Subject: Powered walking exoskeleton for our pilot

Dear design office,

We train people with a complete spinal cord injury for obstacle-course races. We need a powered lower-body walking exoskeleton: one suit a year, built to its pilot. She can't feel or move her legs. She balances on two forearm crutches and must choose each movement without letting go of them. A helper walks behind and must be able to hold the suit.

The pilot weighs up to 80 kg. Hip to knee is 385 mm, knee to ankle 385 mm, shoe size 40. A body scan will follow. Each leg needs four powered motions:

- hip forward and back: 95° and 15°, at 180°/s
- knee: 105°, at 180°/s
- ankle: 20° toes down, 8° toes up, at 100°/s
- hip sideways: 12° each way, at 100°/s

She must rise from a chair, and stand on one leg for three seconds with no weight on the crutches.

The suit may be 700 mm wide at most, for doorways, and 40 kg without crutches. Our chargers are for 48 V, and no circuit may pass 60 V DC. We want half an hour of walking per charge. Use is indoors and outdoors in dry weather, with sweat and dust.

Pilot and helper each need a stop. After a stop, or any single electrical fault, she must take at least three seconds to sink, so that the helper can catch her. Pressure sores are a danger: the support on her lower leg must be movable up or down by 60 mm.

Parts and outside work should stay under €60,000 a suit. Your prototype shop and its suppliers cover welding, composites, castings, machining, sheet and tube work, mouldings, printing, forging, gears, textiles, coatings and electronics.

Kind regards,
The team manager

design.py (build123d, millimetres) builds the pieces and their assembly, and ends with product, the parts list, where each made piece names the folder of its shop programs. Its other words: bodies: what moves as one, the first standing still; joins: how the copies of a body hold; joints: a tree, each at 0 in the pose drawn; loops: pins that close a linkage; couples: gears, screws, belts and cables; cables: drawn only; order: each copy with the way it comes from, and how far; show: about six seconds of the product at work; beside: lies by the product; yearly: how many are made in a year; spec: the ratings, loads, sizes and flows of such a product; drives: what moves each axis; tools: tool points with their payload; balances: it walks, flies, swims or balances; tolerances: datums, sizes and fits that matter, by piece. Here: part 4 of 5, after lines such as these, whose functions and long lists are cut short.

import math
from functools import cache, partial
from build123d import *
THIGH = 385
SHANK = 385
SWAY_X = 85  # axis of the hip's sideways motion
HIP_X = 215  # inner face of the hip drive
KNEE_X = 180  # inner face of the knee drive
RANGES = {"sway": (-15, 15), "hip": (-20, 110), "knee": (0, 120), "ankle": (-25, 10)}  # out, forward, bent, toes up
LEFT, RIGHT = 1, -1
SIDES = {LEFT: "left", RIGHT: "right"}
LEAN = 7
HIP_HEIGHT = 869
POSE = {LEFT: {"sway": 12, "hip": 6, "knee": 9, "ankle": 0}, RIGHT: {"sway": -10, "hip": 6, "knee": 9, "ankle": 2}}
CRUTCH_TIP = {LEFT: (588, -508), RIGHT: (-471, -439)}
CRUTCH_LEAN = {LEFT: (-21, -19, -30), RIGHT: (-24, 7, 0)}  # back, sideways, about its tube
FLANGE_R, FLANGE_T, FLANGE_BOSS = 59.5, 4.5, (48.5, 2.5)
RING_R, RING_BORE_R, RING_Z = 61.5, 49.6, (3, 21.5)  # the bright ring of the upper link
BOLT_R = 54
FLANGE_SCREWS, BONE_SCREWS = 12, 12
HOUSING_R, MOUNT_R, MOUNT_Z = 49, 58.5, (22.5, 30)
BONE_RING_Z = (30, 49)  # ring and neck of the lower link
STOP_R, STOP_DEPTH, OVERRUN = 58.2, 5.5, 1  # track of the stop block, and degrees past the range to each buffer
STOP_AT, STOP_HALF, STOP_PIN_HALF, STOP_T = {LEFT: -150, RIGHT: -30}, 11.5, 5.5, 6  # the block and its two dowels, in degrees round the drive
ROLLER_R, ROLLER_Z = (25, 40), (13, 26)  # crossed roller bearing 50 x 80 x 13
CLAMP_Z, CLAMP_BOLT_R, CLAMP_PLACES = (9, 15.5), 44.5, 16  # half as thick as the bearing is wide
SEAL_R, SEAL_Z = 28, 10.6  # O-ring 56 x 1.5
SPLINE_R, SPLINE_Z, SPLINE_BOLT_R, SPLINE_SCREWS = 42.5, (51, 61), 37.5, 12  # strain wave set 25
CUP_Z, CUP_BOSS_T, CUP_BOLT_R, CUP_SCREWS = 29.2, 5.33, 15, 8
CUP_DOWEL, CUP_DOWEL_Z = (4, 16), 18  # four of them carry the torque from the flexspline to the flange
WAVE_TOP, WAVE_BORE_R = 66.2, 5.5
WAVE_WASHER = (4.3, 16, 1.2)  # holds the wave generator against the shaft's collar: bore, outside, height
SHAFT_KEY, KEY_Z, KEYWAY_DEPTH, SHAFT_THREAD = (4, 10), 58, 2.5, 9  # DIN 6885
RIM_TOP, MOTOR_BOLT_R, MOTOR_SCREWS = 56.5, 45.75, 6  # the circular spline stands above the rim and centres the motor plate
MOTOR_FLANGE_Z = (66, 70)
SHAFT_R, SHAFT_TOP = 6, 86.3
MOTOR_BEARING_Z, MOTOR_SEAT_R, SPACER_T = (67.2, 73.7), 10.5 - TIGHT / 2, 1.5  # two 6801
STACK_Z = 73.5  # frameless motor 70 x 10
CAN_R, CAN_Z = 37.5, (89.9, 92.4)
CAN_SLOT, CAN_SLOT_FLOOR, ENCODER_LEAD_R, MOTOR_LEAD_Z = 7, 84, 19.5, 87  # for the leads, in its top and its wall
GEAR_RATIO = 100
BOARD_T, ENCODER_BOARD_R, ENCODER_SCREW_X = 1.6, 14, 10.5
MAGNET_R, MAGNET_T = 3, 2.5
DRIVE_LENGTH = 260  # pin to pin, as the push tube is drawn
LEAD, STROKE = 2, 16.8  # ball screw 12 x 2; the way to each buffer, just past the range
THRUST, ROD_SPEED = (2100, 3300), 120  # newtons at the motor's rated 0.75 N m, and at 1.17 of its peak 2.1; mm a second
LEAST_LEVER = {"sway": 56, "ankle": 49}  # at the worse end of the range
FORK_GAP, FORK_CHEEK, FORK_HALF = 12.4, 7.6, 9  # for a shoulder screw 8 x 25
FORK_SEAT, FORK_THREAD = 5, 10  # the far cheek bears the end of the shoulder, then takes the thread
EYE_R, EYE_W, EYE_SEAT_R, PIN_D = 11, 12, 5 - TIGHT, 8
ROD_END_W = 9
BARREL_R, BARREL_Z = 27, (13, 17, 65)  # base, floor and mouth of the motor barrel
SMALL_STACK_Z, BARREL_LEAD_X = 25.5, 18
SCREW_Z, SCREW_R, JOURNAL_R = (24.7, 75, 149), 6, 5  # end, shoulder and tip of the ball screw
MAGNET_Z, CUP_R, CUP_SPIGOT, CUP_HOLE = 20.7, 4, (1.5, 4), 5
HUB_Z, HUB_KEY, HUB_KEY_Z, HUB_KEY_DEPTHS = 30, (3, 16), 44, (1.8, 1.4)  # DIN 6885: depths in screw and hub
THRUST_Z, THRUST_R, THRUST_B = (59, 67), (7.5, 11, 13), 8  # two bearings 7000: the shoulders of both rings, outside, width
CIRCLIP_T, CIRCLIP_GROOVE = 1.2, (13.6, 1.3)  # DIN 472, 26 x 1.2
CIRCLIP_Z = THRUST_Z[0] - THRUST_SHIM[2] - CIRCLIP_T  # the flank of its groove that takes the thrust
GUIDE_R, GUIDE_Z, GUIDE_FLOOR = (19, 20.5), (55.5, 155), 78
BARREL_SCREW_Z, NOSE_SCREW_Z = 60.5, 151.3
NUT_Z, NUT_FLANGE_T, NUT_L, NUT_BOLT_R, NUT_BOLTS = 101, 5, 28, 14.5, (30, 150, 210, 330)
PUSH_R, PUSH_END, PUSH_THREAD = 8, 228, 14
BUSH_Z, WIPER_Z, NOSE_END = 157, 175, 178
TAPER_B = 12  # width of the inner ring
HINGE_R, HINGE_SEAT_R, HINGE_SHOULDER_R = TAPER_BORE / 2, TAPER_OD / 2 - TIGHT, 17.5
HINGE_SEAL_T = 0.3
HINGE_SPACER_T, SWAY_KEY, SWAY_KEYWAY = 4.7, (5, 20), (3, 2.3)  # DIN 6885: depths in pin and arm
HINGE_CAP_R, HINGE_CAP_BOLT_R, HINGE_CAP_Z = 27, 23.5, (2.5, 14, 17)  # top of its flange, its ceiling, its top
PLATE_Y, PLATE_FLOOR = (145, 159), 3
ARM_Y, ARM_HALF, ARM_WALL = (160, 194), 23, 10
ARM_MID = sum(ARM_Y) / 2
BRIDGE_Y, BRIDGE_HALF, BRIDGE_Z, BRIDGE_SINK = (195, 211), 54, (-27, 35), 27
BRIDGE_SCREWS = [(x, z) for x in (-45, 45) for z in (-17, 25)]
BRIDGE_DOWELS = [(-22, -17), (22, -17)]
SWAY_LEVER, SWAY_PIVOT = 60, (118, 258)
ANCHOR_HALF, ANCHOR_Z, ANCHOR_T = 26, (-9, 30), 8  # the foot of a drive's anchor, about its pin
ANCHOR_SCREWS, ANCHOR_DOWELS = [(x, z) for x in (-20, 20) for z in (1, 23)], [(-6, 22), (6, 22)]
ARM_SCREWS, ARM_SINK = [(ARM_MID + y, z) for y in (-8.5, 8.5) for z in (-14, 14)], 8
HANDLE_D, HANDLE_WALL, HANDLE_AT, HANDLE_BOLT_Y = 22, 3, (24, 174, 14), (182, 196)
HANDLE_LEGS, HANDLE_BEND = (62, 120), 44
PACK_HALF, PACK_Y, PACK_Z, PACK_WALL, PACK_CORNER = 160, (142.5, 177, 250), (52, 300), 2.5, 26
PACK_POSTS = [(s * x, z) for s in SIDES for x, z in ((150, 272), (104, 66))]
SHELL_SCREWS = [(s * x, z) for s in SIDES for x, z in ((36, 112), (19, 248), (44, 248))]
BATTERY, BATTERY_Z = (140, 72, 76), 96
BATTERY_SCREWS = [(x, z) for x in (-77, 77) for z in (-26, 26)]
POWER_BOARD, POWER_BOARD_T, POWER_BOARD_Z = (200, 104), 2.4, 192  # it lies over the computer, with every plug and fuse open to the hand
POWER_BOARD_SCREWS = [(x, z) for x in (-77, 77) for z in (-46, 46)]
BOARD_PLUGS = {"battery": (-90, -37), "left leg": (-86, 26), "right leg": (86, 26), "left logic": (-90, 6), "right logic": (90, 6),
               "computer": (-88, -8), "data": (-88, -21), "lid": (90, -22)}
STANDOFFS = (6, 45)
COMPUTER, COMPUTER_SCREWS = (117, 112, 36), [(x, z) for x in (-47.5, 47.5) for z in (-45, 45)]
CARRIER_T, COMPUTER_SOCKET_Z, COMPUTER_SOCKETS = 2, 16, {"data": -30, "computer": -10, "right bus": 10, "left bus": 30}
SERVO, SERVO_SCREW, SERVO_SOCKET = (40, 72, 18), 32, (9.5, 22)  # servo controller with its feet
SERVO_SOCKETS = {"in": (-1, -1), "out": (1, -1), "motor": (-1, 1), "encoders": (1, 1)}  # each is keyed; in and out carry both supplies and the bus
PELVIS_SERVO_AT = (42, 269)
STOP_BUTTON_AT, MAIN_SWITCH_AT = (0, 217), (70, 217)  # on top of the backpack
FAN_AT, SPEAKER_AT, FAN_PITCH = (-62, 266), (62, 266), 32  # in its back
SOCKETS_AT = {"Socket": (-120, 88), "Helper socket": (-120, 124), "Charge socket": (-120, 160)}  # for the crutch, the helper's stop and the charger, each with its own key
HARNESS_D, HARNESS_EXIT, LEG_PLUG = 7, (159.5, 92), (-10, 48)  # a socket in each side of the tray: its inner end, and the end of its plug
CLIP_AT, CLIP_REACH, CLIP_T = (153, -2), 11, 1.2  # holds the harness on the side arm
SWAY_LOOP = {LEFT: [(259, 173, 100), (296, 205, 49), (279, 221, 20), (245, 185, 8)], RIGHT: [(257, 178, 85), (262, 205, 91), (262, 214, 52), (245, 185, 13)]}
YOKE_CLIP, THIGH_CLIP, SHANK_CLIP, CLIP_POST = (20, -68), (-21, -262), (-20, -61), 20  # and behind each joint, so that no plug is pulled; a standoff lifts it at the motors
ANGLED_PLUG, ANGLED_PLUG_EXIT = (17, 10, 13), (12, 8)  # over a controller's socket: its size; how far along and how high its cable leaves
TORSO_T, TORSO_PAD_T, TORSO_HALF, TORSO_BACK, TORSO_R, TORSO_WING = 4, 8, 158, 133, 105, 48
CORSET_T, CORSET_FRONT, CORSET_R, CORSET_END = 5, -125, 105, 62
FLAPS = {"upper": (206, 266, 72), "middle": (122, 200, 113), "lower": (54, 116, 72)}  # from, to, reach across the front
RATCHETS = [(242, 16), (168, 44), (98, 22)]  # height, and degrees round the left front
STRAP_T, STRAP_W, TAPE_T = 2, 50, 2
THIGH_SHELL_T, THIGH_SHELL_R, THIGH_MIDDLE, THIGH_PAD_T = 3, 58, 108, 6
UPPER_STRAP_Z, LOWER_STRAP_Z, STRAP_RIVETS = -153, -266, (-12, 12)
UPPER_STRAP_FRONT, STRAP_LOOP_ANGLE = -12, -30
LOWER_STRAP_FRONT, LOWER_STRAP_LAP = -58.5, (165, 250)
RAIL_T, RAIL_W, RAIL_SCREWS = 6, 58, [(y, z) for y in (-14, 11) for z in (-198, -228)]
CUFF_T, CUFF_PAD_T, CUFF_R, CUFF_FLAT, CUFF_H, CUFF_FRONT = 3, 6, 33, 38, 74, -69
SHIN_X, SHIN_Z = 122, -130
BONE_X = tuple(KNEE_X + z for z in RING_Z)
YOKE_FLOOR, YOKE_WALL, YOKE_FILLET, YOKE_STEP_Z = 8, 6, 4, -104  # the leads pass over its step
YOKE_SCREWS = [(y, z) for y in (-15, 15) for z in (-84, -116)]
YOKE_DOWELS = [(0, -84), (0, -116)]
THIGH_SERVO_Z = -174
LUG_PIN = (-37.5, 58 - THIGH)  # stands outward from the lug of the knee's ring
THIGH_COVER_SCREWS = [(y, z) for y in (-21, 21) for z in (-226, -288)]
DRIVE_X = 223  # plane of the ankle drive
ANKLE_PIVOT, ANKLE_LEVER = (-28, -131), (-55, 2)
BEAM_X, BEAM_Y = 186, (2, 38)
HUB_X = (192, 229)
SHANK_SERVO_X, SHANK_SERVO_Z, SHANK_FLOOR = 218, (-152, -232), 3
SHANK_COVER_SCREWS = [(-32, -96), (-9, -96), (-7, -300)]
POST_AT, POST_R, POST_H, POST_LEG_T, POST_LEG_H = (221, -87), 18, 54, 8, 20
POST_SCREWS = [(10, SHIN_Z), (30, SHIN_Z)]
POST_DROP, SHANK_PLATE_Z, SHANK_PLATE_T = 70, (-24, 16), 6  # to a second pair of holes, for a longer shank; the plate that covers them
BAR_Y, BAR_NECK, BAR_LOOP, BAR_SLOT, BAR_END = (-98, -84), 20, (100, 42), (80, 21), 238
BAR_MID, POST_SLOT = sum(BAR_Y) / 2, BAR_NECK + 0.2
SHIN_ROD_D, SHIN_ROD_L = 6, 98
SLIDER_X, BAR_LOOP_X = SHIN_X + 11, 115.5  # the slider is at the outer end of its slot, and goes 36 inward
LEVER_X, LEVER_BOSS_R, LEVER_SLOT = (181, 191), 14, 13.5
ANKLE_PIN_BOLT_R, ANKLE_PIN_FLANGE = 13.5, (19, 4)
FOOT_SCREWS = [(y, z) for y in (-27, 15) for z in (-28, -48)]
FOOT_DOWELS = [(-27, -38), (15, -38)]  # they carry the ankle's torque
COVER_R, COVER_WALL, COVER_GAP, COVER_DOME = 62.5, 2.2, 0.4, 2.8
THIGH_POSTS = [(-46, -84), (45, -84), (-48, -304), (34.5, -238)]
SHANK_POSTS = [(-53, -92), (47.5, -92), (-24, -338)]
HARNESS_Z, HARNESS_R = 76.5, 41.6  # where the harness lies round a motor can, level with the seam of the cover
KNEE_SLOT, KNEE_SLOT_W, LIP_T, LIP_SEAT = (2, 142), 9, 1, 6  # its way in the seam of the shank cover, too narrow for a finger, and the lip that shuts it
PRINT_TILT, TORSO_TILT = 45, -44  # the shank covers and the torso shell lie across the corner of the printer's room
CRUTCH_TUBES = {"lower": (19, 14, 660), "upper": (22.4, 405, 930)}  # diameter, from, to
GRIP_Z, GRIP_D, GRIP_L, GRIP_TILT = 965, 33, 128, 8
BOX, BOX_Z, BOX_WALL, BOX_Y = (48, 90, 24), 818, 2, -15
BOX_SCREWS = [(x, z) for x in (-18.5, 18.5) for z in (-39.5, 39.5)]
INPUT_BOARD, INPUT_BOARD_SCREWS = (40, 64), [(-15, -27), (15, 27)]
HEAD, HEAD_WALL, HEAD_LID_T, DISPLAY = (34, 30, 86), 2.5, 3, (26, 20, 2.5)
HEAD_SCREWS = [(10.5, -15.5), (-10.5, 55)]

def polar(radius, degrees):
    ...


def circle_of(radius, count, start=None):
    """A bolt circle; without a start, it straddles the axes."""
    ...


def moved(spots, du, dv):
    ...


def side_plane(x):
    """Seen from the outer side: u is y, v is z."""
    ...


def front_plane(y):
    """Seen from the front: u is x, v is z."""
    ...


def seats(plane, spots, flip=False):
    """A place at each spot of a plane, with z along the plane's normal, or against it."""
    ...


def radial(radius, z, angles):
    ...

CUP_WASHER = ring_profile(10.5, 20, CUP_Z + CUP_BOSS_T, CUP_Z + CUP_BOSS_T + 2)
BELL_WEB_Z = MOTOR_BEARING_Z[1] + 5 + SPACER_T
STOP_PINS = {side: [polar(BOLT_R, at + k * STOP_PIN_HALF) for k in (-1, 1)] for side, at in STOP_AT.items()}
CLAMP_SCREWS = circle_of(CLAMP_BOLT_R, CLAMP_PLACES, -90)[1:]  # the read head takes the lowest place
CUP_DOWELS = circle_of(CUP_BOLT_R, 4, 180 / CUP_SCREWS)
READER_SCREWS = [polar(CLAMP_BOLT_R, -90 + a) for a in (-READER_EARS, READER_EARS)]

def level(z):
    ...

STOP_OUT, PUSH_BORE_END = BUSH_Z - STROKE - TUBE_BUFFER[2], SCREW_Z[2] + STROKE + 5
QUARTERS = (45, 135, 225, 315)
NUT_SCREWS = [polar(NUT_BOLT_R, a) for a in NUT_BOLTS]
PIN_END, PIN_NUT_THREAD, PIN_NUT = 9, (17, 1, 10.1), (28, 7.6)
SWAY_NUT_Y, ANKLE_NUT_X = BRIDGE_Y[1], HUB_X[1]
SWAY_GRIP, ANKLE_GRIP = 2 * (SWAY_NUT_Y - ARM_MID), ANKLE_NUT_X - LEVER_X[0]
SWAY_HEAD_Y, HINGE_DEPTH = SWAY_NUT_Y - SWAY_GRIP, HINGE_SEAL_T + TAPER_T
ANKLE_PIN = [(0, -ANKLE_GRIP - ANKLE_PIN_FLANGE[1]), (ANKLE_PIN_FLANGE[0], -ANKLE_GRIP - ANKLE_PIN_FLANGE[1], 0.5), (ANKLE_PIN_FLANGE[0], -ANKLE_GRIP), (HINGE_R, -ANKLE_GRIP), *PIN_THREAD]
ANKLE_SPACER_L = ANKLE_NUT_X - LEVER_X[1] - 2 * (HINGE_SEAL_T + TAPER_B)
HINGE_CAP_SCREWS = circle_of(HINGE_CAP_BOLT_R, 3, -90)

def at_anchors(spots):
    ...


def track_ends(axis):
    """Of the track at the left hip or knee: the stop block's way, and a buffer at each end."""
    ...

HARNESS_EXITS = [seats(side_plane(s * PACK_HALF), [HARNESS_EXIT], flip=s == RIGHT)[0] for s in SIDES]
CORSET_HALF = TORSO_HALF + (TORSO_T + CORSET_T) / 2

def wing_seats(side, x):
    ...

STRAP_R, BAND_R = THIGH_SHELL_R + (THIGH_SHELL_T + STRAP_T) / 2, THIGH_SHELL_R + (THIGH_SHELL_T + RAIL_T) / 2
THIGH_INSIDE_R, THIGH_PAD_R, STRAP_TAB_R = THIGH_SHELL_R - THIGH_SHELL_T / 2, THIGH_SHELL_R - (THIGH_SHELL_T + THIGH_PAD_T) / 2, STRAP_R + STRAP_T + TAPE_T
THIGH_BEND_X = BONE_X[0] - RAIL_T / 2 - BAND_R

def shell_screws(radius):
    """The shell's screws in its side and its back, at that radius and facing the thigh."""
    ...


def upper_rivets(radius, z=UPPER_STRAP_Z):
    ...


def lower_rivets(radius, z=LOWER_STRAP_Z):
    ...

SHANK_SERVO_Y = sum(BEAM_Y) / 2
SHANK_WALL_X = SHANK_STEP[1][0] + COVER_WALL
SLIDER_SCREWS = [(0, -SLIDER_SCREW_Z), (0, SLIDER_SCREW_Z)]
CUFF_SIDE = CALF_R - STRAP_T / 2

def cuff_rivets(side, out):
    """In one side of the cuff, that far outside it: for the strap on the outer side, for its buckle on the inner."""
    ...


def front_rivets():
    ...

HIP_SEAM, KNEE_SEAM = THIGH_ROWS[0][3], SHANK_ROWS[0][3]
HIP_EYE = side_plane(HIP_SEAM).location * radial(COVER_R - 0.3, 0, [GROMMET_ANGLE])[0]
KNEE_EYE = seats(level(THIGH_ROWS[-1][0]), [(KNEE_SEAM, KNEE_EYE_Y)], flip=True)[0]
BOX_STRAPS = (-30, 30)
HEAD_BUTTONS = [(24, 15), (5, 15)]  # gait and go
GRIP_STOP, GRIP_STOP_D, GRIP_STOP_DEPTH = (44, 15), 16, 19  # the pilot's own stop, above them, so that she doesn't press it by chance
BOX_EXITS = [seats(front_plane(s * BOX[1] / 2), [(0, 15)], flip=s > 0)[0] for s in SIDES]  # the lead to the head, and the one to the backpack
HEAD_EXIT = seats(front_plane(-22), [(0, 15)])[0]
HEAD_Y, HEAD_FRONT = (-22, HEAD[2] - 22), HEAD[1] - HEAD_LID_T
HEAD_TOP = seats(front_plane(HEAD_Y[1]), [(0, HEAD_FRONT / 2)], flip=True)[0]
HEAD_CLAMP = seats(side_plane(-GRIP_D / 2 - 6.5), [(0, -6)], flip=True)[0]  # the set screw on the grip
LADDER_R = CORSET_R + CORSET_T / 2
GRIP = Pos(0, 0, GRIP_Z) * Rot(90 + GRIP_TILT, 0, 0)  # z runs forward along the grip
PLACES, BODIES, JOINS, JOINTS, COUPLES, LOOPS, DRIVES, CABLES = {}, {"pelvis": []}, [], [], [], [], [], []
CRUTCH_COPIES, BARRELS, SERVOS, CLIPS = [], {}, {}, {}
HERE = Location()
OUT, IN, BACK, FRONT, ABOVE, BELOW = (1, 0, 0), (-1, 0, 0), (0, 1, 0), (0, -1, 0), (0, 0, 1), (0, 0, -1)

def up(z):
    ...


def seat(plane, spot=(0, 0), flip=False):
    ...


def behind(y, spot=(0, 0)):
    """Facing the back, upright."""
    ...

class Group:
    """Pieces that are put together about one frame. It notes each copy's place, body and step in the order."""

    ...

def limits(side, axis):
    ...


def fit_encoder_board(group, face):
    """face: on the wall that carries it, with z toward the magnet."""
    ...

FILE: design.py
def rotary_drive(link, lower, axis, x, z, sense):
    """Builds a drive into the ring of the upper link, at x and z. sense: 1 if the joint turns about the outward way."""
    name = f"{SIDES[link.side]} {axis}"
    upper, rotor = link.body, f"{name} rotor"
    drive, ring = link.on(lower.place(on_drive(x)), lower.body, LEFT), link.on(link.place(up(z) * on_drive(x)), upper, LEFT)
    drive.name = ring.name = name

    floor = RING_Z[1] - STOP_DEPTH
    for end, turn in zip(track_ends(axis), (1, -1)):
        flipped = turn * link.side < 0
        ring.put("Stop buffer", Rot(0, 0, end if link.side == LEFT else 180 - end) * up(floor + STOP_T * flipped) * Rot(180 * flipped, 0, 0), travel=40)

    gear = drive.aside("housing")
    housing = gear.put("Gear housing")
    gear.unit({"Roller bearing outer ring": None, "Roller bearing inner ring": upper}, up(ROLLER_Z[0]), BELOW, 30)
    gear.put("Bearing clamp", way=BELOW, travel=20)
    gear.drive_in("Cap screw M4x16", seats(level(CLAMP_Z[0]), CLAMP_SCREWS, flip=True))
    gear.put("Read head", way=BELOW, travel=20)
    gear.drive_in("Cap screw M2x3", seats(level(CLAMP_Z[0] - 1), READER_SCREWS, flip=True))
    pins = gear.drive_in("Dowel 6x20", seats(level(MOUNT_Z[0] - STOP_T), STOP_PINS[link.side]), 60, press=housing)
    block = gear.put("Stop block", Rot(0, 0, STOP_AT[link.side]) * up(MOUNT_Z[0] - STOP_T), BELOW, 30)
    JOINS.extend([block, pin, "press"] for pin in pins)
    drive.take(gear, ABOVE, 40)

    output = ring.aside("output")
    flange = output.put("Output flange")
    output.put("Encoder ring", up(FLANGE_T), travel=30, glue=flange)
    output.put("Flange seal", up(SEAL_Z), "opened")
    drive.take(output, BELOW, 40)
    ring.drive_in("Countersunk screw M4x10", seats(level(0), circle_of(BOLT_R, FLANGE_SCREWS), flip=True))
    ring.put("Hub clamp")
    cup = ring.put("Flexspline", up(SPLINE_Z[0]))
    ring.drive_in("Dowel 4x16", seats(level(CUP_DOWEL_Z), CUP_DOWELS), 60, press=flange)
    ring.put("Cup washer")
    ring.drive_in("Cap screw M4x20", seats(level(CUP_WASHER[-1][1]), circle_of(CUP_BOLT_R, CUP_SCREWS, 0)), 60)
    drive.put("Circular spline", up(SPLINE_Z[0]))
    drive.drive_in("Cap screw M4x16", seats(level(SPLINE_Z[1]), circle_of(SPLINE_BOLT_R, SPLINE_SCREWS, 0)))

    motor = drive.aside("motor")
    plate = motor.put("Motor plate")
    motor.bearing("Motor bearing", up(MOTOR_BEARING_Z[0]), BELOW, plate, rotor)
    shaft = motor.put("Motor shaft", way=BELOW, body=rotor)
    motor.put("Shaft spacer", up(MOTOR_BEARING_Z[1] - SPACER_T), body=rotor)
    motor.bearing("Motor bearing", up(MOTOR_BEARING_Z[1]), ABOVE, plate, rotor)
    motor.put("Shaft spacer", up(BELL_WEB_Z - SPACER_T), body=rotor)
    bell = motor.put("Rotor bell", body=rotor, press=shaft)
    magnets = motor.put("Large rotor", up(STACK_Z), body=rotor, glue=bell)
    motor.put("Encoder magnet", up(SHAFT_TOP - MAGNET_T), body=rotor, glue=shaft)
    motor.put("Key 4x10", Pos(0, WAVE_BORE_R - KEYWAY_DEPTH, KEY_Z), [(0, 5, 0), (0, 0, -30)], body=rotor)
    plug = motor.put("Wave generator", up(SPLINE_Z[0]), BELOW, body=rotor)
    motor.put("Penny washer M4", up(SPLINE_Z[0] - WAVE_WASHER[2]), BELOW, body=rotor)
    motor.drive_in("Cap screw M4x8", [seat(level(SPLINE_Z[0] - WAVE_WASHER[2]), flip=True)], body=rotor)
    drive.take(motor, ABOVE, 40)

    can = drive.aside("can")
    shell = can.put("Motor can")
    fit_encoder_board(can, seat(level(CAN_Z[0]), flip=True) * Rot(0, 0, 180))  # its socket faces the slot for the lead
    stack, _ = can.unit({"Large stator": None, "Large windings": None}, up(STACK_Z), BELOW, 40)
    JOINS.append([stack, shell, "glue"])
    drive.take(can, ABOVE, 40)
    drive.drive_in("Cap screw M3x20", seats(level(MOTOR_FLANGE_Z[1]), circle_of(MOTOR_BOLT_R, MOTOR_SCREWS, 0)))

    drive.joint(name, upper, lower.body, (0, 0, ROLLER_Z[0]), (0, 0, sense), range=limits(link.side, axis))
    drive.joint(rotor, lower.body, rotor, (0, 0, MOTOR_BEARING_Z[1]), (0, 0, sense))
    COUPLES.append({"follows": rotor, "drive": name, "ratio": GEAR_RATIO, "between": [plug, cup], "unit": True})
    DRIVES.append({"joint": name, "by": [stack, magnets], "rated": 53, "peak": 150, "speed": 200, "brake": False})


def linear_drive(link, axis, far_body, pivot, rod_end, pin_way, lever):
    """A drive between two points of the product. pin_way: where the heads of its pins lie; lever: about the joint."""
    name = f"{SIDES[link.side]} {axis}"
    barrel, screw, rod = (f"{name} {part}" for part in ("barrel", "screw", "rod"))
    along = Vector(rod_end) - Vector(pivot)
    drive = BARRELS[link.side, axis] = Group(f"{name} drive", Plane(pivot, Vector(pin_way).cross(along), along).location, barrel)
    slide = along.length - DRIVE_LENGTH

    housing = drive.put("Screw housing")
    drive.put("Nut buffer", up(GUIDE_FLOOR), glue=housing)
    for z in reversed(THRUST_Z):
        drive.unit({"Thrust bearing outer ring": None, "Thrust bearing inner ring": screw}, up(z), BELOW, 40)
    drive.put("Thrust shim", up(CIRCLIP_Z + CIRCLIP_T), BELOW, 40)
    drive.put("Circlip", up(CIRCLIP_Z), "opened")

    tube = drive.aside("tube", rod)
    spindle, nut = tube.note("Ball screw", body=screw), tube.note("Ball nut", up(slide))
    tube.step([spindle, nut], ABOVE)
    push = tube.put("Push tube", up(slide), travel=100)
    tube.put("Tube buffer", up(STOP_OUT + slide), travel=120, glue=push)
    tube.drive_in("Button screw M4x12", seats(level(NUT_Z + slide), NUT_SCREWS, flip=True), 100)
    drive.take(tube, ABOVE, 160)
    drive.put("Key 3x16", Rot(0, 0, -90) * Pos(0, JOURNAL_R - HUB_KEY_DEPTHS[0], HUB_KEY_Z), OUT, 40, screw)
    hub = drive.put("Rotor hub", way=BELOW, body=screw)
    magnets = drive.put("Small rotor", up(SMALL_STACK_Z), BELOW, body=screw, glue=hub)
    drive.put("Thin nut M10x1", up(HUB_Z - 5), BELOW, body=screw)
    cup = drive.put("Magnet cup", way=BELOW, body=screw, glue=spindle)
    drive.put("Encoder magnet", up(MAGNET_Z), BELOW, body=screw, glue=cup)

    motor = drive.aside("motor")
    shell = motor.put("Motor barrel")
    fit_encoder_board(motor, up(BARREL_Z[1]))
    stack, _ = motor.unit({"Small stator": None, "Small windings": None}, up(SMALL_STACK_Z), ABOVE, 60)
    JOINS.append([stack, shell, "glue"])
    drive.take(motor, BELOW, 70)

    nose = drive.aside("nose")
    cap = nose.put("Nose cap")
    nose.put("Guide bush", up(BUSH_Z), BELOW, press=cap)
    nose.put("Wiper", up(WIPER_Z), "opened")
    drive.take(nose, ABOVE, 130)
    for place in radial(BARREL_R, BARREL_SCREW_Z, QUARTERS) + radial(GUIDE_R[1], NOSE_SCREW_Z, QUARTERS):
        drive.drive_in("Button screw M3x6", [place], 20)

    end = drive.aside("end", rod)
    end.unit({"Rod end": None, "Rod end ball": far_body}, up(along.length))
    for s in SIDES:
        end.drive_in("Eye washer", [seat(front_plane(s * ROD_END_W / 2), (0, along.length), flip=s > 0)])
    end.put("Thin nut M8", up(PUSH_END + slide), BELOW)
    drive.take(end, ABOVE, 30)

    drive.joint(barrel, link.body, barrel, (0, 0, 0), BACK, range=[-6, 6])  # no stop of its own: the rod end keeps it well within this
    drive.joint(rod, barrel, rod, (0, 0, BUSH_Z), ABOVE, "slide", range=[round(end - slide, 2) for end in (-STROKE, STROKE)])
    drive.joint(screw, barrel, screw, (0, 0, THRUST_Z[1]), ABOVE)
    LOOPS.append({"between": [rod, far_body], "at": drive.point(0, 0, along.length), "axis": drive.way(BACK)})
    COUPLES.append({"follows": screw, "drive": rod, "ratio": -360 / LEAD, "between": [spindle, nut], "unit": True})
    DRIVES.append({"joint": name, "by": [stack, magnets], "rated": round(THRUST[0] * LEAST_LEVER[axis] / 1000), "peak": round(THRUST[1] * LEAST_LEVER[axis] / 1000), "speed": round(math.degrees(ROD_SPEED / lever)), "brake": False})
    return drive, along.length


def fit_drive_pins(group, drive, length, bodies):
    """The shoulder screws at both ends of a linear drive."""
    for z, body in zip((0, length), bodies):
        group.on(drive.frame, body, LEFT).drive_in("Shoulder screw", [seat(front_plane(-FORK_GAP / 2 - FORK_SEAT), (0, z), flip=True)], 50)


def fit_hinge_bearing(group, face, way, housing, turning):
    """face: the outer side of its seal ring, with z pointing out of the seat."""
    group.bearing("Hinge bearing", face * up(-HINGE_DEPTH), way, housing, turning)
    group.put("Hinge seal", face * up(-HINGE_DEPTH), way, body=turning)


def close_hinge(group, face, pin, turning):
    """Nut, magnet and encoder; face is the one that the nut bears on."""
    group.drive_in("Round nut", [face], body=turning)
    over = face * up(PIN_END + SCREW_Z[0]) * Rot(180, 0, 0)
    cup, = group.step([group.note("Magnet cup", over, turning)], ABOVE, 40, face)
    magnet, = group.step([group.note("Encoder magnet", over * up(MAGNET_Z), turning)], ABOVE, 40, face)
    JOINS.extend([[cup, pin, "glue"], [magnet, cup, "glue"]])
    cap, = group.drive_in("Hinge cap", [face])
    group.drive_in("Cap screw M2.5x8", [face * Pos(*spot, HINGE_CAP_Z[0]) for spot in HINGE_CAP_SCREWS])
    group.drive_in("Hinge encoder", [face * up(HINGE_CAP_Z[1])], glue=cap)


def fit_servo(group, side, axis, face):
    servo, = group.drive_in("Servo controller", [face], 60)
    SERVOS[side, axis] = Group(servo, group.place(face) * up(SERVO[2]), group.body)
    group.drive_in("Cap screw M3x8", [face * Pos(0, k * SERVO_SCREW, 3) for k in (-1, 1)])


def fit_clip(group, name, face, screw, post=0):
    """A clip for the harness, which runs along the x of face; post: the height of a standoff under it."""
    if post:
        group.drive_in(f"Standoff M4x{post}", [face])
    CLIPS[group.side, name] = Group("", group.place(face * Pos(0, CLIP_REACH, post + HARNESS_D / 2 + CLIP_T)), group.body)
    group.drive_in("P-clip", [face * up(post)])
    group.drive_in(f"Button screw M4x{screw}", [face * up(post + 2 * CLIP_T)])


def socket_spot(role):
    return [sign * size for sign, size in zip(SERVO_SOCKETS[role], SERVO_SOCKET)]


def close_cover(group, piece, local, wall_x, posts):
    cover = group.aside(piece.lower().replace("own ", ""))
    shell = cover.put(piece, local)
    cover.drive_in("Insert M3", seats(side_plane(wall_x), posts, flip=True), 20, press=shell)
    group.take(cover, OUT, 120)
    group.drive_in("Button screw M3x8", seats(side_plane(wall_x - COVER_WALL), posts, flip=True), 20)


def on_drive(x):
    return side_plane(x).location


def turned_over(side, z=0):
    """A band that is even about the height z serves the right leg upside down."""
    return up(z) * Rot(0, 180 * (side == RIGHT), 0)


# ---------------------------------------------------------------- links
PELVIS = up(HIP_HEIGHT) * Rot(0, -LEAN, 0)
CARRIER = behind(PLATE_Y[1] + STANDOFFS[0], (0, POWER_BOARD_Z))
BOARD_FACE = CARRIER * up(CARRIER_T + STANDOFFS[1] + POWER_BOARD_T)


def frames(side):
    pose = POSE[side]
    arm = PELVIS * Pos(side * SWAY_X, 0, 0) * Rot(0, -side * pose["sway"], 0) * Pos(-side * SWAY_X, 0, 0)
    thigh = arm * Rot(-pose["hip"], 0, 0)
    shank = thigh * up(-THIGH) * Rot(pose["knee"], 0, 0)
    return {"arm": arm, "thigh": thigh, "shank": shank, "foot": shank * up(-SHANK) * Rot(-pose["ankle"], 0, 0)}


def link(side, name):
    return Group(f"{SIDES[side]} {name}", frames(side)[name], f"{SIDES[side]} {name}", side)


def shin_bracket(side):
    bracket = link(side, "shank").aside("bracket")
    bracket.frame *= up(SHIN_Z)
    middle = Pos(SHIN_X, 0, 0)
    own = middle * turned_over(side)
    bar = bracket.put("Shin bar", turned_over(side))
    slider = bracket.aside("slider")
    slider.put("Shin slider", Pos(SLIDER_X, 0, 0))
    slider.put("Shin sleeve", Pos(SLIDER_X, BAR_MID, 0) * Rot(0, 90, 0), FRONT, 40)
    cuff = slider.put("Shin cuff", own, BACK)
    slider.drive_in("Countersunk screw M4x10", seats(front_plane(CUFF_FRONT + CUFF_T), moved(SLIDER_SCREWS, SLIDER_X, 0), flip=True))
    for place in front_rivets():
        slider.drive_in("Flush rivet", [middle * place], 20, stake=cuff)
    slider.put("Shin pad", middle, ABOVE, glue=cuff)
    slider.put("Calf buckle", middle * Pos(-CUFF_SIDE, 0, 0) * turned_over(side), IN)
    slider.put("Calf strap", own, "wound")
    for s in SIDES:
        slider.drive_in("Rivet 3x5", [middle * place for place in cuff_rivets(s, STRAP_T)], 20)
    bracket.take(slider, BACK, 60)
    bracket.drive_in("Shin rod", [seat(side_plane(BAR_LOOP_X - BAR_LOOP[0] / 2 + SHIN_ROD_L - 2), (BAR_MID, 0), flip=True)], 110, press=bar)
    bracket.drive_in("Set screw M4x4", [seat(front_plane(BAR_MID - 7), (SLIDER_X, 0))], 20)
    return bracket


def shoe(side):
    group = link(side, "foot").aside("shoe")
    sole = group.put("Own midsole", glue=group.put("Own outsole"))
    plate = group.put("Own footplate", glue=sole)
    upper, _ = group.unit({"Own shoe upper": None, "Own shoe strap": None})
    JOINS.extend([upper, under, "glue"] for under in (sole, plate))
    return group


def shank(side):
    group, foot = link(side, "shank"), link(side, "foot")
    bone = group.put("Own shank bone")
    ankle = Pos(0, 0, -SHANK)
    face = ankle * on_drive(ANKLE_NUT_X)
    fit_hinge_bearing(group, ankle * seat(side_plane(LEVER_X[1]), flip=True), IN, bone, foot.body)
    group.put("Ankle spacer", face * up(-HINGE_SEAL_T - TAPER_B - ANKLE_SPACER_L), OUT, body=foot.body)
    fit_hinge_bearing(group, face, OUT, bone, foot.body)
    group.drive_in("Eye bush", [seat(side_plane(DRIVE_X - EYE_W / 2), ANKLE_PIVOT)], press=bone)
    for axis, z in zip(("knee", "ankle"), SHANK_SERVO_Z):
        fit_servo(group, side, axis, seat(side_plane(SHANK_SERVO_X), (SHANK_SERVO_Y, z)) * Rot(0, 0, 180))
    for axis, role in (("knee", "in"), ("knee", "out"), ("ankle", "in")):
        servo = SERVOS[side, axis]
        group.on(servo.frame, group.body, LEFT).drive_in("Angled plug", [Pos(*socket_spot(role)) * Rot(0, 0, 180 * (role == "in"))], press=servo.name)

    lever = foot.aside("lever")
    plate = lever.put("Own ankle lever")
    lever.drive_in("Dowel 6x16", seats(side_plane(LEVER_X[1] - 1.5), FOOT_DOWELS, flip=True), press=plate)
    pin = lever.put("Ankle pin", on_drive(ANKLE_NUT_X), IN)
    lever.drive_in("Countersunk screw M4x12", [on_drive(ANKLE_NUT_X) * place for place in seats(level(ANKLE_PIN[0][1]), circle_of(ANKLE_PIN_BOLT_R, 4), flip=True)])
    group.take(lever, IN, 80)
    close_hinge(group, face, pin, foot.body)
    group.joint(f"{SIDES[side]} ankle", group.body, foot.body, (DRIVE_X, 0, -SHANK), (-side, 0, 0), range=limits(side, "ankle"))

    drive, length = linear_drive(group, "ankle", foot.body, group.point(DRIVE_X, *ANKLE_PIVOT), foot.point(DRIVE_X, *ANKLE_LEVER), group.way(OUT), -ANKLE_LEVER[0])
    group.take(drive, FRONT)
    fit_drive_pins(group, drive, length, (drive.body, foot.body))
    cover = group.put("Own shank inner cover", Rot(-PRINT_TILT, 0, 0), IN)
    group.put("Knee lip", on_drive(KNEE_SEAM) * Rot(0, 0, sum(KNEE_SLOT) / 2 - 90), OUT, 40, glue=cover)
    group.drive_in("Button screw M3x8", seats(side_plane(SHANK_WALL_X - COVER_WALL), SHANK_COVER_SCREWS, flip=True), 20)
    return group


def fit_thigh_shell(thigh):
    thigh.put("Own thigh bracket", way=IN)
    thigh.drive_in("Countersunk screw M5x16", seats(side_plane(BAND_R - RAIL_T / 2), RAIL_SCREWS, flip=True))
    shell = thigh.put("Own thigh shell", way=FRONT)
    thigh.put("Own thigh pad", way=FRONT, glue=shell)
    for places in shell_screws(THIGH_INSIDE_R):
        thigh.drive_in("Button screw M5x8", places)
    upper, lower = (turned_over(thigh.side, z) for z in (UPPER_STRAP_Z, LOWER_STRAP_Z))
    strap = thigh.put("Upper thigh strap", upper, "wound")
    thigh.drive_in("Rivet 4x5", upper_rivets(THIGH_INSIDE_R), 20)
    loop = thigh.put("Strap loop", Pos(0, UPPER_STRAP_FRONT, UPPER_STRAP_Z) * radial(STRAP_R + STRAP_T / 2, 0, [STRAP_LOOP_ANGLE])[0] * Rot(0, 0, 90), FRONT, sew=strap)
    tape = thigh.put("Upper strap tape", upper, FRONT, sew=strap)
    JOINS.append([thigh.put("Strap tab", upper, "wound", sew=loop), tape, "sew"])
    strap = thigh.put("Lower thigh strap", lower, "wound")
    thigh.drive_in("Rivet 4x5", lower_rivets(THIGH_INSIDE_R), 20)
    thigh.put("Lower strap tape", Pos(sum(LOWER_STRAP_LAP) / 2 - THIGH_BEND_X, LOWER_STRAP_FRONT - (STRAP_T + TAPE_T) / 2, LOWER_STRAP_Z), BELOW, 50, sew=strap)


def leg(side):
    name = SIDES[side]
    arm = link(side, "arm")
    arm.name = f"{name} leg"
    arm.put("Own side arm")
    thigh, low = (arm.on(frames(side)[part], f"{name} {part}") for part in ("thigh", "shank"))

    rotary_drive(arm, thigh, "hip", HIP_X, 0, -side)
    thigh.put("Hip yoke", Rot(0, 0, 180 * (side == RIGHT)), OUT)
    thigh.drive_in("Cap screw M4x25", seats(side_plane(HIP_X + BONE_RING_Z[1]), circle_of(BOLT_R, BONE_SCREWS)), 80)
    bones = thigh.aside("thigh bone")
    bone = bones.put("Own thigh bone")
    bones.drive_in("Dowel 6x16", seats(side_plane(BONE_X[1] - 9), YOKE_DOWELS), press=bone)
    bones.drive_in("Dowel 6x30", [seat(side_plane(BONE_X[1] - 10), LUG_PIN)], press=bone)
    thigh.take(bones, IN, 40)
    thigh.drive_in("Cap screw M6x18", seats(side_plane(BONE_X[1] + YOKE_FLOOR), YOKE_SCREWS), 60)

    rotary_drive(thigh, low, "knee", KNEE_X, -THIGH, side)
    thigh.take(shank(side), OUT, 120)
    low.drive_in("Cap screw M4x25", seats(side_plane(KNEE_X + BONE_RING_Z[1]), circle_of(BOLT_R, BONE_SCREWS)), 80)
    fit_clip(low, "shank", seat(side_plane(HUB_X[1]), SHANK_CLIP) * Rot(0, 0, 115), 10, CLIP_POST)
    close_cover(low, "Own shank outer cover", Rot(-PRINT_TILT, 0, 0), SHANK_WALL_X, SHANK_POSTS)

    fit_servo(thigh, side, "hip", seat(side_plane(BONE_X[1]), (0, THIGH_SERVO_Z)))
    thigh.put("Own thigh inner cover", way=OUT, travel=120)
    thigh.drive_in("Button screw M3x8", seats(side_plane(BONE_X[1] + COVER_WALL), THIGH_COVER_SCREWS), 80)
    fit_clip(thigh, "yoke", seat(side_plane(HIP_X + BONE_RING_Z[1]), YOKE_CLIP) * Rot(0, 0, -90), 10, CLIP_POST)
    fit_clip(thigh, "thigh", seat(side_plane(BONE_X[1] + COVER_WALL), THIGH_CLIP) * Rot(0, 0, 90), 12)
    thigh.put("Grommet", HIP_EYE, OUT, 40)
    close_cover(thigh, "Own thigh outer cover", HERE, BONE_X[1] + COVER_WALL, THIGH_POSTS)

    fit_thigh_shell(thigh.on(thigh.place(Pos(THIGH_BEND_X, 0, 0)), thigh.body))

    post = low.put("Shin post", turned_over(side, SHIN_Z), IN)
    low.drive_in("Countersunk screw M5x16", seats(side_plane(BEAM_X - POST_LEG_T), POST_SCREWS, flip=True))
    low.put("Shank plate", seat(side_plane(BEAM_X - SHANK_PLATE_T), (SHANK_SERVO_Y, SHIN_Z - POST_DROP)), IN, 40)
    low.drive_in("Button screw M5x16", seats(side_plane(BEAM_X - SHANK_PLATE_T), moved(POST_SCREWS, 0, -POST_DROP), flip=True))
    low.take(shin_bracket(side), FRONT, 200)
    low.put("Lock pin", Pos(POST_AT[0], BAR_MID, SHIN_Z + POST_H / 2), ABOVE, 62, snap=post)
    foot = arm.on(frames(side)["foot"], f"{name} foot")
    foot.take(shoe(side), IN)
    foot.drive_in("Button screw M5x16", seats(side_plane(LEVER_X[1]), FOOT_SCREWS))
    return arm


def rear_arm(side):
    arm = link(side, "arm").aside("and drive")
    pelvis = Group(arm.name, PELVIS, "pelvis", side)
    rear = arm.put("Rear arm", turned_over(side))
    arm.drive_in("Dowel 6x20", seats(side_plane(HIP_X + RING_Z[0] - 9), [(ARM_MID, 0)]), press=rear)
    pivot = (SWAY_PIVOT[0], ARM_MID, SWAY_PIVOT[1])
    drive, length = linear_drive(pelvis, "sway", arm.body, pelvis.point(*pivot), arm.point(SWAY_X + SWAY_LEVER, ARM_MID, 0), pelvis.way(BACK), SWAY_LEVER)
    arm.take(drive, ABOVE)
    top = pelvis.aside("anchor")
    anchor = top.put("Drive anchor", Pos(pivot[0], 0, pivot[2]))
    top.drive_in("Eye bush", [seat(front_plane(ARM_MID - EYE_W / 2), SWAY_PIVOT, flip=True)], press=anchor)
    arm.on(PELVIS, "pelvis").take(top, ABOVE)
    fit_drive_pins(arm, drive, length, (drive.body, arm.body))
    pelvis.joint(f"{SIDES[side]} sway", "pelvis", arm.body, (SWAY_X, ARM_MID, 0), (0, -1, 0) if side == LEFT else BACK, range=limits(side, "sway"))
    return arm

def backpack_lid(pelvis):
    lid = pelvis.aside("lid")
    shell = lid.put("Backpack lid")
    top, back = level(PACK_Z[1]), front_plane(PACK_Y[2])
    inside = front_plane(PACK_Y[2] - PACK_WALL)
    lid.drive_in("Speaker", [seat(inside, SPEAKER_AT)], glue=shell)
    lid.unit({"Stop button": None, "Stop button head": None}, seat(top, STOP_BUTTON_AT), ABOVE, 60)
    lid.drive_in("Panel nut M22", [seat(level(PACK_Z[1] - 2 * PACK_WALL), STOP_BUTTON_AT, flip=True)], 60)
    lid.drive_in("Main switch", [seat(top, MAIN_SWITCH_AT)])
    lid.drive_in("Panel nut M16x1", [seat(level(PACK_Z[1] - PACK_WALL), MAIN_SWITCH_AT, flip=True)])
    for name, spot in SOCKETS_AT.items():
        lid.drive_in(name, [seat(back, spot, flip=True)])
    lid.drive_in("Panel nut M16x1.5", seats(inside, SOCKETS_AT.values()))
    lid.drive_in("Fan", [seat(inside, FAN_AT)])
    corners = moved(circle_of(FAN_PITCH / math.sqrt(2), 4), *FAN_AT)
    lid.drive_in("Button screw M3x16", seats(back, corners, flip=True))
    lid.drive_in("Nut M3", seats(front_plane(PACK_Y[2] - PACK_WALL - 10), corners))
    return lid


def torso(pelvis):
    group = pelvis.aside("torso")
    shell = group.put("Torso shell", Rot(-TORSO_TILT, 0, 0))
    group.put("Torso pad", HERE, ABOVE, 450, glue=shell)
    corset = group.put("Corset", HERE, "wound")
    tab = group.put("Corset tab", HERE, OUT)
    group.put("Torso hoop", HERE, BACK, 200)
    for side in SIDES:
        inside = [place * Rot(180, 0, 0) for place in wing_seats(side, TORSO_HALF - TORSO_T / 2)]
        group.drive_in("Large washer M4", inside)
        group.drive_in("Button screw M4x16", [place * up(1) for place in inside])
    for name in FLAPS:
        group.put(f"Corset {name} flap", HERE, "wound", sew=corset)
    for z, angle in RATCHETS:
        corner = Pos(CORSET_HALF - CORSET_R, CORSET_FRONT + CORSET_R, z)
        group.put("Ladder strap", corner, "wound", sew=tab)
        group.drive_in("Ratchet buckle", [corner * radial(LADDER_R, 0, [angle - 90])[0] * Rot(0, 0, 90)], sew=corset)
    return group


def suit():
    pelvis = Group("suit", PELVIS, "pelvis")
    plate = pelvis.put("Back plate")
    pelvis.drive_in("Dowel 6x20", seats(front_plane(PLATE_Y[1] - 10), BRIDGE_DOWELS, flip=True), press=plate)
    pelvis.drive_in("Dowel 6x20", seats(front_plane(PLATE_Y[1] - 10), at_anchors(ANCHOR_DOWELS), flip=True), press=plate)
    bridge = pelvis.aside("bridge")
    block = bridge.put("Hinge bridge")
    pins = {}
    for side in SIDES:
        body, axis = f"{SIDES[side]} arm", (side * SWAY_X, 0)
        fit_hinge_bearing(pelvis, seat(front_plane(SWAY_HEAD_Y), axis), FRONT, plate, body)
        keyed = behind(SWAY_NUT_Y, axis) * Rot(0, 0, 180 * (side == RIGHT) - side * POSE[side]["sway"])
        pins[side] = pelvis.put("Sway pin", keyed, FRONT, body=body)
        pelvis.put("Hinge spacer", behind(ARM_Y[0] - HINGE_SPACER_T, axis), BACK, body=body)
        pelvis.step([pelvis.note("Key 5x20", keyed * Pos(0, HINGE_R - SWAY_KEYWAY[0], -SWAY_GRIP / 2), body)], BACK, 40, keyed)
        pelvis.take(rear_arm(side), BACK)
        pelvis.drive_in("Cap screw M6x20", seats(front_plane(PLATE_Y[1] + ANCHOR_T), moved(ANCHOR_SCREWS, side * SWAY_PIVOT[0], SWAY_PIVOT[1]), flip=True))
        pelvis.put("Hinge spacer", behind(ARM_Y[1], axis), BACK, body=body)
        fit_hinge_bearing(bridge, behind(SWAY_NUT_Y, axis), BACK, block, body)
    pelvis.take(bridge, BACK)
    pelvis.drive_in("Cap screw M6x35", seats(front_plane(BRIDGE_Y[1] - BRIDGE_SINK), BRIDGE_SCREWS, flip=True), 70)
    for side in SIDES:
        close_hinge(pelvis, behind(SWAY_NUT_Y, (side * SWAY_X, 0)), pins[side], f"{SIDES[side]} arm")
        root = Pos(side * HANDLE_AT[0], *HANDLE_AT[1:]) * turned_over(side)
        handle = pelvis.put("Handle", root, BACK)
        pelvis.drive_in("Handle plug", [root * seat(side_plane(HANDLE_LEGS[1] + HANDLE_BEND), (HANDLE_LEGS[0] + HANDLE_BEND, 0))], press=handle)
        pelvis.drive_in("Cap screw M5x40", [Pos(side * HANDLE_AT[0], y, BRIDGE_Z[1]) for y in HANDLE_BOLT_Y], 60)
        fit_servo(pelvis, side, "sway", behind(PLATE_Y[1], (side * PELVIS_SERVO_AT[0], PELVIS_SERVO_AT[1])) * Rot(0, 0, 90 * side))

    pelvis.drive_in("Battery", [behind(PLATE_Y[1], (0, BATTERY_Z))], 100)
    pelvis.drive_in("Cap screw M4x10", seats(front_plane(PLATE_Y[1] + 4), moved(BATTERY_SCREWS, 0, BATTERY_Z), flip=True), 90)
    pelvis.drive_in("Standoff M3x6", [CARRIER * Pos(*spot, -STANDOFFS[0]) for spot in POWER_BOARD_SCREWS], 80)
    computer = pelvis.aside("computer")
    computer.put("Computer carrier", CARRIER)
    computer.drive_in("Computer", [CARRIER * up(CARRIER_T)])
    computer.drive_in("Button screw M3x8", [CARRIER * place for place in seats(level(0), COMPUTER_SCREWS, flip=True)])
    pelvis.take(computer, BACK)
    pelvis.drive_in("Standoff M3x45", [CARRIER * Pos(*spot, CARRIER_T) for spot in POWER_BOARD_SCREWS], 80)
    pelvis.drive_in("Power board", [BOARD_FACE * up(-POWER_BOARD_T)], 80)
    pelvis.drive_in("Button screw M3x8", [BOARD_FACE * Pos(*spot) for spot in POWER_BOARD_SCREWS], 60)

    tray = pelvis.aside("tray")
    shell = tray.put("Backpack tray")
    tray.drive_in("Insert M3", seats(front_plane(PACK_Y[1] + COVER_GAP), PACK_POSTS, flip=True), 20, press=shell)
    for place in HARNESS_EXITS:
        tray.drive_in("Leg socket", [place])
        tray.drive_in("Panel nut M20x1", [place * up(-PACK_WALL) * Rot(180, 0, 0)])
    pelvis.take(tray, FRONT)
    pelvis.take(torso(pelvis), FRONT)
    pelvis.drive_in("Large washer M5", seats(front_plane(TORSO_BACK - TORSO_T / 2), SHELL_SCREWS))
    pelvis.drive_in("Button screw M5x25", seats(front_plane(TORSO_BACK - TORSO_T / 2 - 1), SHELL_SCREWS))
    pelvis.take(backpack_lid(pelvis), BACK)
    pelvis.drive_in("Cap screw M3x8", seats(front_plane(PACK_Y[1] + COVER_GAP + PACK_WALL), PACK_POSTS, flip=True), 90)
    for plug, socket in (("Plug", "Socket"), ("Helper plug", "Helper socket")):
        pelvis.drive_in(plug, [seat(front_plane(PACK_Y[2]), SOCKETS_AT[socket], flip=True)])

    for side in SIDES:
        arm = pelvis.on(frames(side)["arm"], f"{SIDES[side]} arm", side)
        arm.take(leg(side), OUT, 60)
        arm.drive_in("Cap screw M8x25", seats(side_plane(HIP_X + RING_Z[1] - ARM_SINK), ARM_SCREWS))
        fit_clip(arm, "arm", seat(side_plane(HIP_X + RING_Z[1]), CLIP_AT), 10)
        pelvis.drive_in("Leg plug", [HARNESS_EXITS[side == RIGHT]])
    worn = len(BODIES["pelvis"])
    for side in SIDES:
        pelvis.on(HERE, "pelvis").take(crutch(side), (side, 0, 0), 300)
    CRUTCH_COPIES.extend(copy for copy in BODIES["pelvis"][worn:] if not copy.startswith(("Control lid", "Head lid", "Input board", "Button screw", "Thumb button", "Grip stop", "Panel nut")))
    return pelvis.steps


def crutch_frame(side):
    back, sideways, twist = CRUTCH_LEAN[side]
    frame = Rot(back, 0, 0) * Rot(0, sideways, 0) * Rot(0, 0, twist)
    slope = math.acos(Plane(frame).z_dir.Z)
    return Pos(*CRUTCH_TIP[side], 17 * math.sin(slope)) * frame  # on the rim of its tip


CONTROL_BOX = Pos(0, BOX_Y, BOX_Z) * Rot(90, 0, 0)
CONTROL_HEAD = GRIP * up(GRIP_L)


def crutch(side):
    group = Group(f"{SIDES[side]} crutch", crutch_frame(side), "pelvis")
    group.unit({"Crutch lower tube": None, "Crutch upper tube": None})
    lower, upper = group.steps[0]["put"]
    group.put("Crutch tip", HERE, BELOW, press=lower)
    if side == RIGHT:
        box = group.aside("box")
        shell = box.put("Control box", CONTROL_BOX)
        box.drive_in("Insert M3", [CONTROL_BOX * place for place in seats(level(BOX[2]), BOX_SCREWS) + seats(level(9), INPUT_BOARD_SCREWS)], press=shell)
        box.drive_in("Input board", [CONTROL_BOX * up(9)])
        box.drive_in("Button screw M3x6", [CONTROL_BOX * Pos(*spot, 9 + BOARD_T) for spot in INPUT_BOARD_SCREWS])
        for place in BOX_EXITS:
            box.drive_in("Small strain relief", [CONTROL_BOX * place], snap=shell)
        box.drive_in("Control lid", [CONTROL_BOX * up(BOX[2])])
        box.drive_in("Countersunk screw M3x8", [CONTROL_BOX * Pos(*spot, BOX[2] + 3) for spot in BOX_SCREWS])
        ends = [CONTROL_BOX * place for place in seats(level(BOX_Y - CRUTCH_TUBES["upper"][0] / 2 - 6.2), [(0, y) for y in BOX_STRAPS], flip=True)]
        box.drive_in("Insert M3", ends, press=shell)
        group.take(box, ABOVE, 200)
        group.drive_in("Set screw M3x8", [place * up(1.8) for place in ends])
    handle = group.put("Crutch handle", press=upper)
    if side == LEFT:
        group.drive_in("Reflector", [GRIP * up(GRIP_L - 2)], glue=handle)
    else:
        head = group.aside("head")
        shell = head.put("Control head", CONTROL_HEAD)
        head.drive_in("Insert M3", [CONTROL_HEAD * place for place in seats(level(HEAD_FRONT), HEAD_SCREWS)], press=shell)
        head.drive_in("Insert M3", [CONTROL_HEAD * HEAD_CLAMP], press=shell)
        head.drive_in("Thumb button", [CONTROL_HEAD * place for place in seats(side_plane(HEAD[0] / 2), HEAD_BUTTONS)])
        for place in seats(side_plane(HEAD[0] / 2 - HEAD_WALL), HEAD_BUTTONS, flip=True):
            head.on(head.frame * CONTROL_HEAD, head.body).put("Panel nut M12", place, [(-14, 0, 0), (0, 0, 40)])
        head.drive_in("Grip stop", [CONTROL_HEAD * seat(side_plane(HEAD[0] / 2), GRIP_STOP)])
        head.on(head.frame * CONTROL_HEAD, head.body).put("Panel nut M16x1", seat(side_plane(HEAD[0] / 2 - HEAD_WALL), GRIP_STOP, flip=True), [(-17, 0, 0), (0, 0, 40)])
        head.drive_in("Small strain relief", [CONTROL_HEAD * HEAD_EXIT], snap=shell)
        head.drive_in("Display", [CONTROL_HEAD * HEAD_TOP * up(-DISPLAY[2])], glue=shell)
        head.drive_in("Head lid", [CONTROL_HEAD * up(HEAD_FRONT)])
        head.drive_in("Countersunk screw M3x8", [CONTROL_HEAD * Pos(*spot, HEAD[1]) for spot in HEAD_SCREWS])
        group.take(head, tuple(Plane(GRIP).z_dir))
        group.drive_in("Set screw M3x8", [CONTROL_HEAD * HEAD_CLAMP * up(1.5)])
    return group


ORDER = suit()

# A pilot of 80 kg: the trunk in the shell, and each thigh, shank and foot at its own centre of mass.
PILOT = [{"on": "Torso shell-1", "at": Group("", PELVIS, "pelvis").point(0, 0, 260), "payload_kg": 54}]
for number, side in enumerate(SIDES, 1):
    own = SIDES[side].title()
    for copy, part, at, mass in ((f"{own} thigh shell-1", "thigh", (THIGH_MIDDLE, 0, -167), 8), (f"Shin cuff-{number}", "shank", (SHIN_X, 0, -167), 3.8), (f"{own} footplate-1", "foot", (138, -60, -50), 1.2)):
        PILOT.append({"on": copy, "at": link(side, part).point(*at), "payload_kg": mass})


# ================================================================ cables
def cable(d, *runs):
    """runs: (link, point, point, ...), in the order in which the cable passes them."""
    spots = [(group.body, Vector(group.point(*point))) for group, *points in runs for point in points]
    legs = [(b - a).normalized() for (_, a), (_, b) in zip(spots, spots[1:])]
    ways = [(a + b).normalized() for a, b in zip(legs[:1] + legs, legs + legs[-1:])]
    CABLES.append({"d": d, "finish": "black rubber", "through": [[body, [round(v, 2) for v in at], [round(v, 3) for v in way]] for (body, at), way in zip(spots, ways)]})


def wound(x, *angles):
    """The turn that the harness takes round a motor can."""
    return [(x + HARNESS_Z, *polar(HARNESS_R, angle)) for angle in angles]


def clipped(side, name, sense):
    """A run through a clip, along its x or against it."""
    return CLIPS[side, name], *((side * sense * x, 0, 0) for x in (-6, -3, 3, 6))


def angled(side, axis, role):
    """A run that ends in the angled plug on one of a controller's sockets."""
    (x, y), (reach, lift) = socket_spot(role), ANGLED_PLUG_EXIT
    return SERVOS[side, axis], *((x, y + (reach + out) * (-1 if role == "in" else 1), lift) for out in (2, 0))


def into(side, axis, role, *approach, shift=0):
    """A run that comes down into one of a controller's sockets; approach: (across, along, up) from that socket."""
    x, y = socket_spot(role)
    return SERVOS[side, axis], *((x + shift + across, y + along, high) for across, along, high in (*approach, (0, 0, 3), (0, 0, 0)))


def backward(run):
    return run[0], *run[:0:-1]


def board_plug(name, *way):
    """A run that leaves one of the power board's plugs; way: points from that plug, in the board's axes."""
    x, y = BOARD_PLUGS[name]
    return Group("", PELVIS * BOARD_FACE, "pelvis"), *((x + dx, y + dy, high) for dx, dy, high in way)


def computer_socket(name):
    return Group("", PELVIS * CARRIER, "pelvis"), *((-COMPUTER[0] / 2 - out, COMPUTER_SOCKETS[name], CARRIER_T + COMPUTER_SOCKET_Z) for out in (-10, 4, 12))


def drive_leads(group, x, sockets):
    """Motor, motor encoder and joint encoder of a rotary drive; each point is (radius, z) on its lower side.
    These leads pass their holes with bare crimp contacts, which then latch in their plugs."""
    motor = [(CAN_R - 4.5, MOTOR_LEAD_Z), (CAN_R + 3, MOTOR_LEAD_Z), (CAN_R + 30, MOTOR_LEAD_Z - 2)]
    encoder = [(11, CAN_Z[0] - 3), (15.5, CAN_Z[0] - 1.9), (ENCODER_LEAD_R, CAN_Z[0] + 1.1), (24.5, CAN_Z[1] + 1.4), (30, CAN_Z[1] + 1.4), (38, CAN_Z[1] + 1.2), (44, CAN_Z[1] + 0.4), (70, MOTOR_LEAD_Z + 3)]
    joint = [(CLAMP_BOLT_R, CLAMP_Z[0]), (CLAMP_BOLT_R, 20), (CLAMP_BOLT_R, 34), (46, 38.5), (50.5, 41.5), (53.5, 47), (58, 52), (88, 54)]
    for d, run, socket in zip((4, 2.5, 2), (motor, encoder, joint), sockets):
        cable(d, (group, *((x + z, 0, -radius) for radius, z in run)), socket)


def wire_leg(side):
    name = SIDES[side]
    pelvis, (arm, thigh, low) = Group("", PELVIS, "pelvis", side), (link(side, part) for part in ("arm", "thigh", "shank"))
    sway, hip, knee, ankle = (partial(into, side, axis) for axis in RANGES)

    # Motor supply, logic supply and bus in one sheath, from controller to controller, with a plug at the backpack. A clip holds it on both sides of the hip and of the knee.
    # The sideways axis and the hip each have a free loop. Bending the knee winds 86 of it onto the motor can, out of a loop that rolls in the front of the thigh cover.
    inner, outer = (PACK_HALF + end for end in LEG_PLUG)
    grommet = [tuple((HIP_EYE * up(out)).position) for out in (5, 2, -2)]
    guide = [tuple((KNEE_EYE * up(out)).position) for out in (-12, -7, 0, 4)]
    cable(HARNESS_D, backward(sway("out")), (pelvis, (38, 201, 270), (63, 201, 256), (67, 200, 226), (68, 200, 180), (86, 196, 146), (94, 178, 120), (108, 160, 97), *((inner - x, *HARNESS_EXIT) for x in (22, 10, 0))))
    cable(HARNESS_D, (pelvis, (outer, *HARNESS_EXIT), (outer + 6, *HARNESS_EXIT), SWAY_LOOP[side][0]), (arm, *SWAY_LOOP[side][1:]), clipped(side, "arm", -1),
          (arm, (248, 124, 2), (275, 107, -1), (304, 111, 22), (305, 101, 52)), (thigh, (298, 73, 67), *grommet, (HIP_X + HARNESS_Z, 38, 31), *wound(HIP_X, 15, -10), (290, 34, -40)), clipped(side, "yoke", 1),
          (thigh, (286, 29, -100), (272, 20 - 3 * side, -145), (254, 3 - 8.5 * side, -183)), hip("in", (0, 4, 18)))
    cable(HARNESS_D, backward(hip("out", (0, -23, 26), (0, -11.5, 23), (0, -3, 14.5))), (thigh, (241, 7 + 4 * side, -246), (231, 12, -272), (224, 6, -287), (217, -10, -294), (211, -25, -287)), clipped(side, "thigh", 1),
          (thigh, (208.4, -32, -215), (216, -33, -196), (235, -35, -188), (254, -37, -196), (262, -38, -215), (259, -38, -260), *guide),
          (thigh, (KNEE_X + HARNESS_Z, -HARNESS_R + 1, 28 - THIGH), (KNEE_X + HARNESS_Z, -HARNESS_R, 5 - THIGH)), (low, *wound(KNEE_X, 190), (KNEE_X + HARNESS_Z, -37.5, -35)), clipped(side, "shank", -1),
          (low, (250, -8 + 4 * side, -92), (246, 12 + 8 * side, -103)), angled(side, "knee", "in"))
    cable(HARNESS_D, backward(angled(side, "knee", "out")), angled(side, "ankle", "in"))
    drive_leads(thigh, HIP_X, [hip("motor", (1, 38, 58), (0, 12, 38)), hip("encoders", (-2, 36, 62), (0, 12, 38), shift=3), hip("encoders", (-2, 40, 50), (0, 14, 35), shift=-3)])
    drive_leads(low, KNEE_X, [knee("motor", (0, -44, 23), (0, -11, 17)), knee("encoders", (0, -44, 27), (0, -10, 19), shift=-3), knee("encoders", (0, -70, 20), (0, -44, 19), (0, -8, 14), shift=-6)])

    barrel = lambda axis, hole: (BARRELS[side, axis], *((side * hole * BARREL_LEAD_X, 0, z) for z in (BARREL_Z[1] + 1, BARREL_Z[0] - 1, BARREL_Z[0] - 3)))
    top, (y, z) = ANKLE_PIVOT[1] - BARREL_Z[0], ANKLE_PIVOT
    cable(4, barrel("ankle", 1), (low, (236, y + 20, top + 16), (257, -3, top - 4), (257, -2, -205)), ankle("motor", (0, -14, 17)))
    cable(3, barrel("ankle", -1), (low, (236, y - 17, z + 6), (256, y + 2, z + 6), (264, -12, -160), (258, -8, -250)), ankle("encoders", (0, 12, 14), shift=3))
    end = HINGE_CAP_Z[1] + 6
    cable(2, (low, *((ANKLE_NUT_X + end + out, 0, -SHANK) for out in (0, 1.5)), (252, 10, 6 - SHANK), (242, 24, 17 - SHANK), (232, 26, -345), (240, 22, -295)), ankle("encoders", (0, 12, 10), shift=-3))

    z = SWAY_PIVOT[1] - BARREL_Z[0]
    cable(4, barrel("sway", 1), (pelvis, (95, 185, z + 16), (80, 195, z + 22)), sway("motor"))
    cable(3, barrel("sway", -1), (pelvis, (133, 190, z + 19), (112, 202, z + 28), (82, 200, z + 28)), sway("encoders", shift=3))
    cable(2, (pelvis, *((SWAY_X, SWAY_NUT_Y + end + out, 0) for out in (0, 1.5)), (94, 234, 10), (116, 214, 36), (128, 184, 52), (114, 178, 84), (102, 172, 130), (88, 172, 184), (86, 174, 236), (76, 190, 262)),
          sway("encoders", shift=-3))
    cable(5, board_plug(f"{name} leg", *((-side * out, 0, 4) for out in (15, 30, 34))), (pelvis, (136, 218, 236), (116, 216, 254), (48, 212, 256)), sway("in", (0, 4, 20)))
    cable(2.5, board_plug(f"{name} logic", (0, 0, 7), (0, 0, 10), (0, 16, 20)), (pelvis, (88, 228, 244), (60, 218, 262), (32, 204, 266)), sway("in", shift=-5))
    cable(2.5, computer_socket(f"{name} bus"), (Group("", PELVIS, "pelvis"), (85, 194 - 3 * side, 226 + 6 * side), (80, 194 - 3 * side, 251), (50, 191 - 2 * side, 254), (20 * side + 12, 190, 264)), sway("in", shift=5))
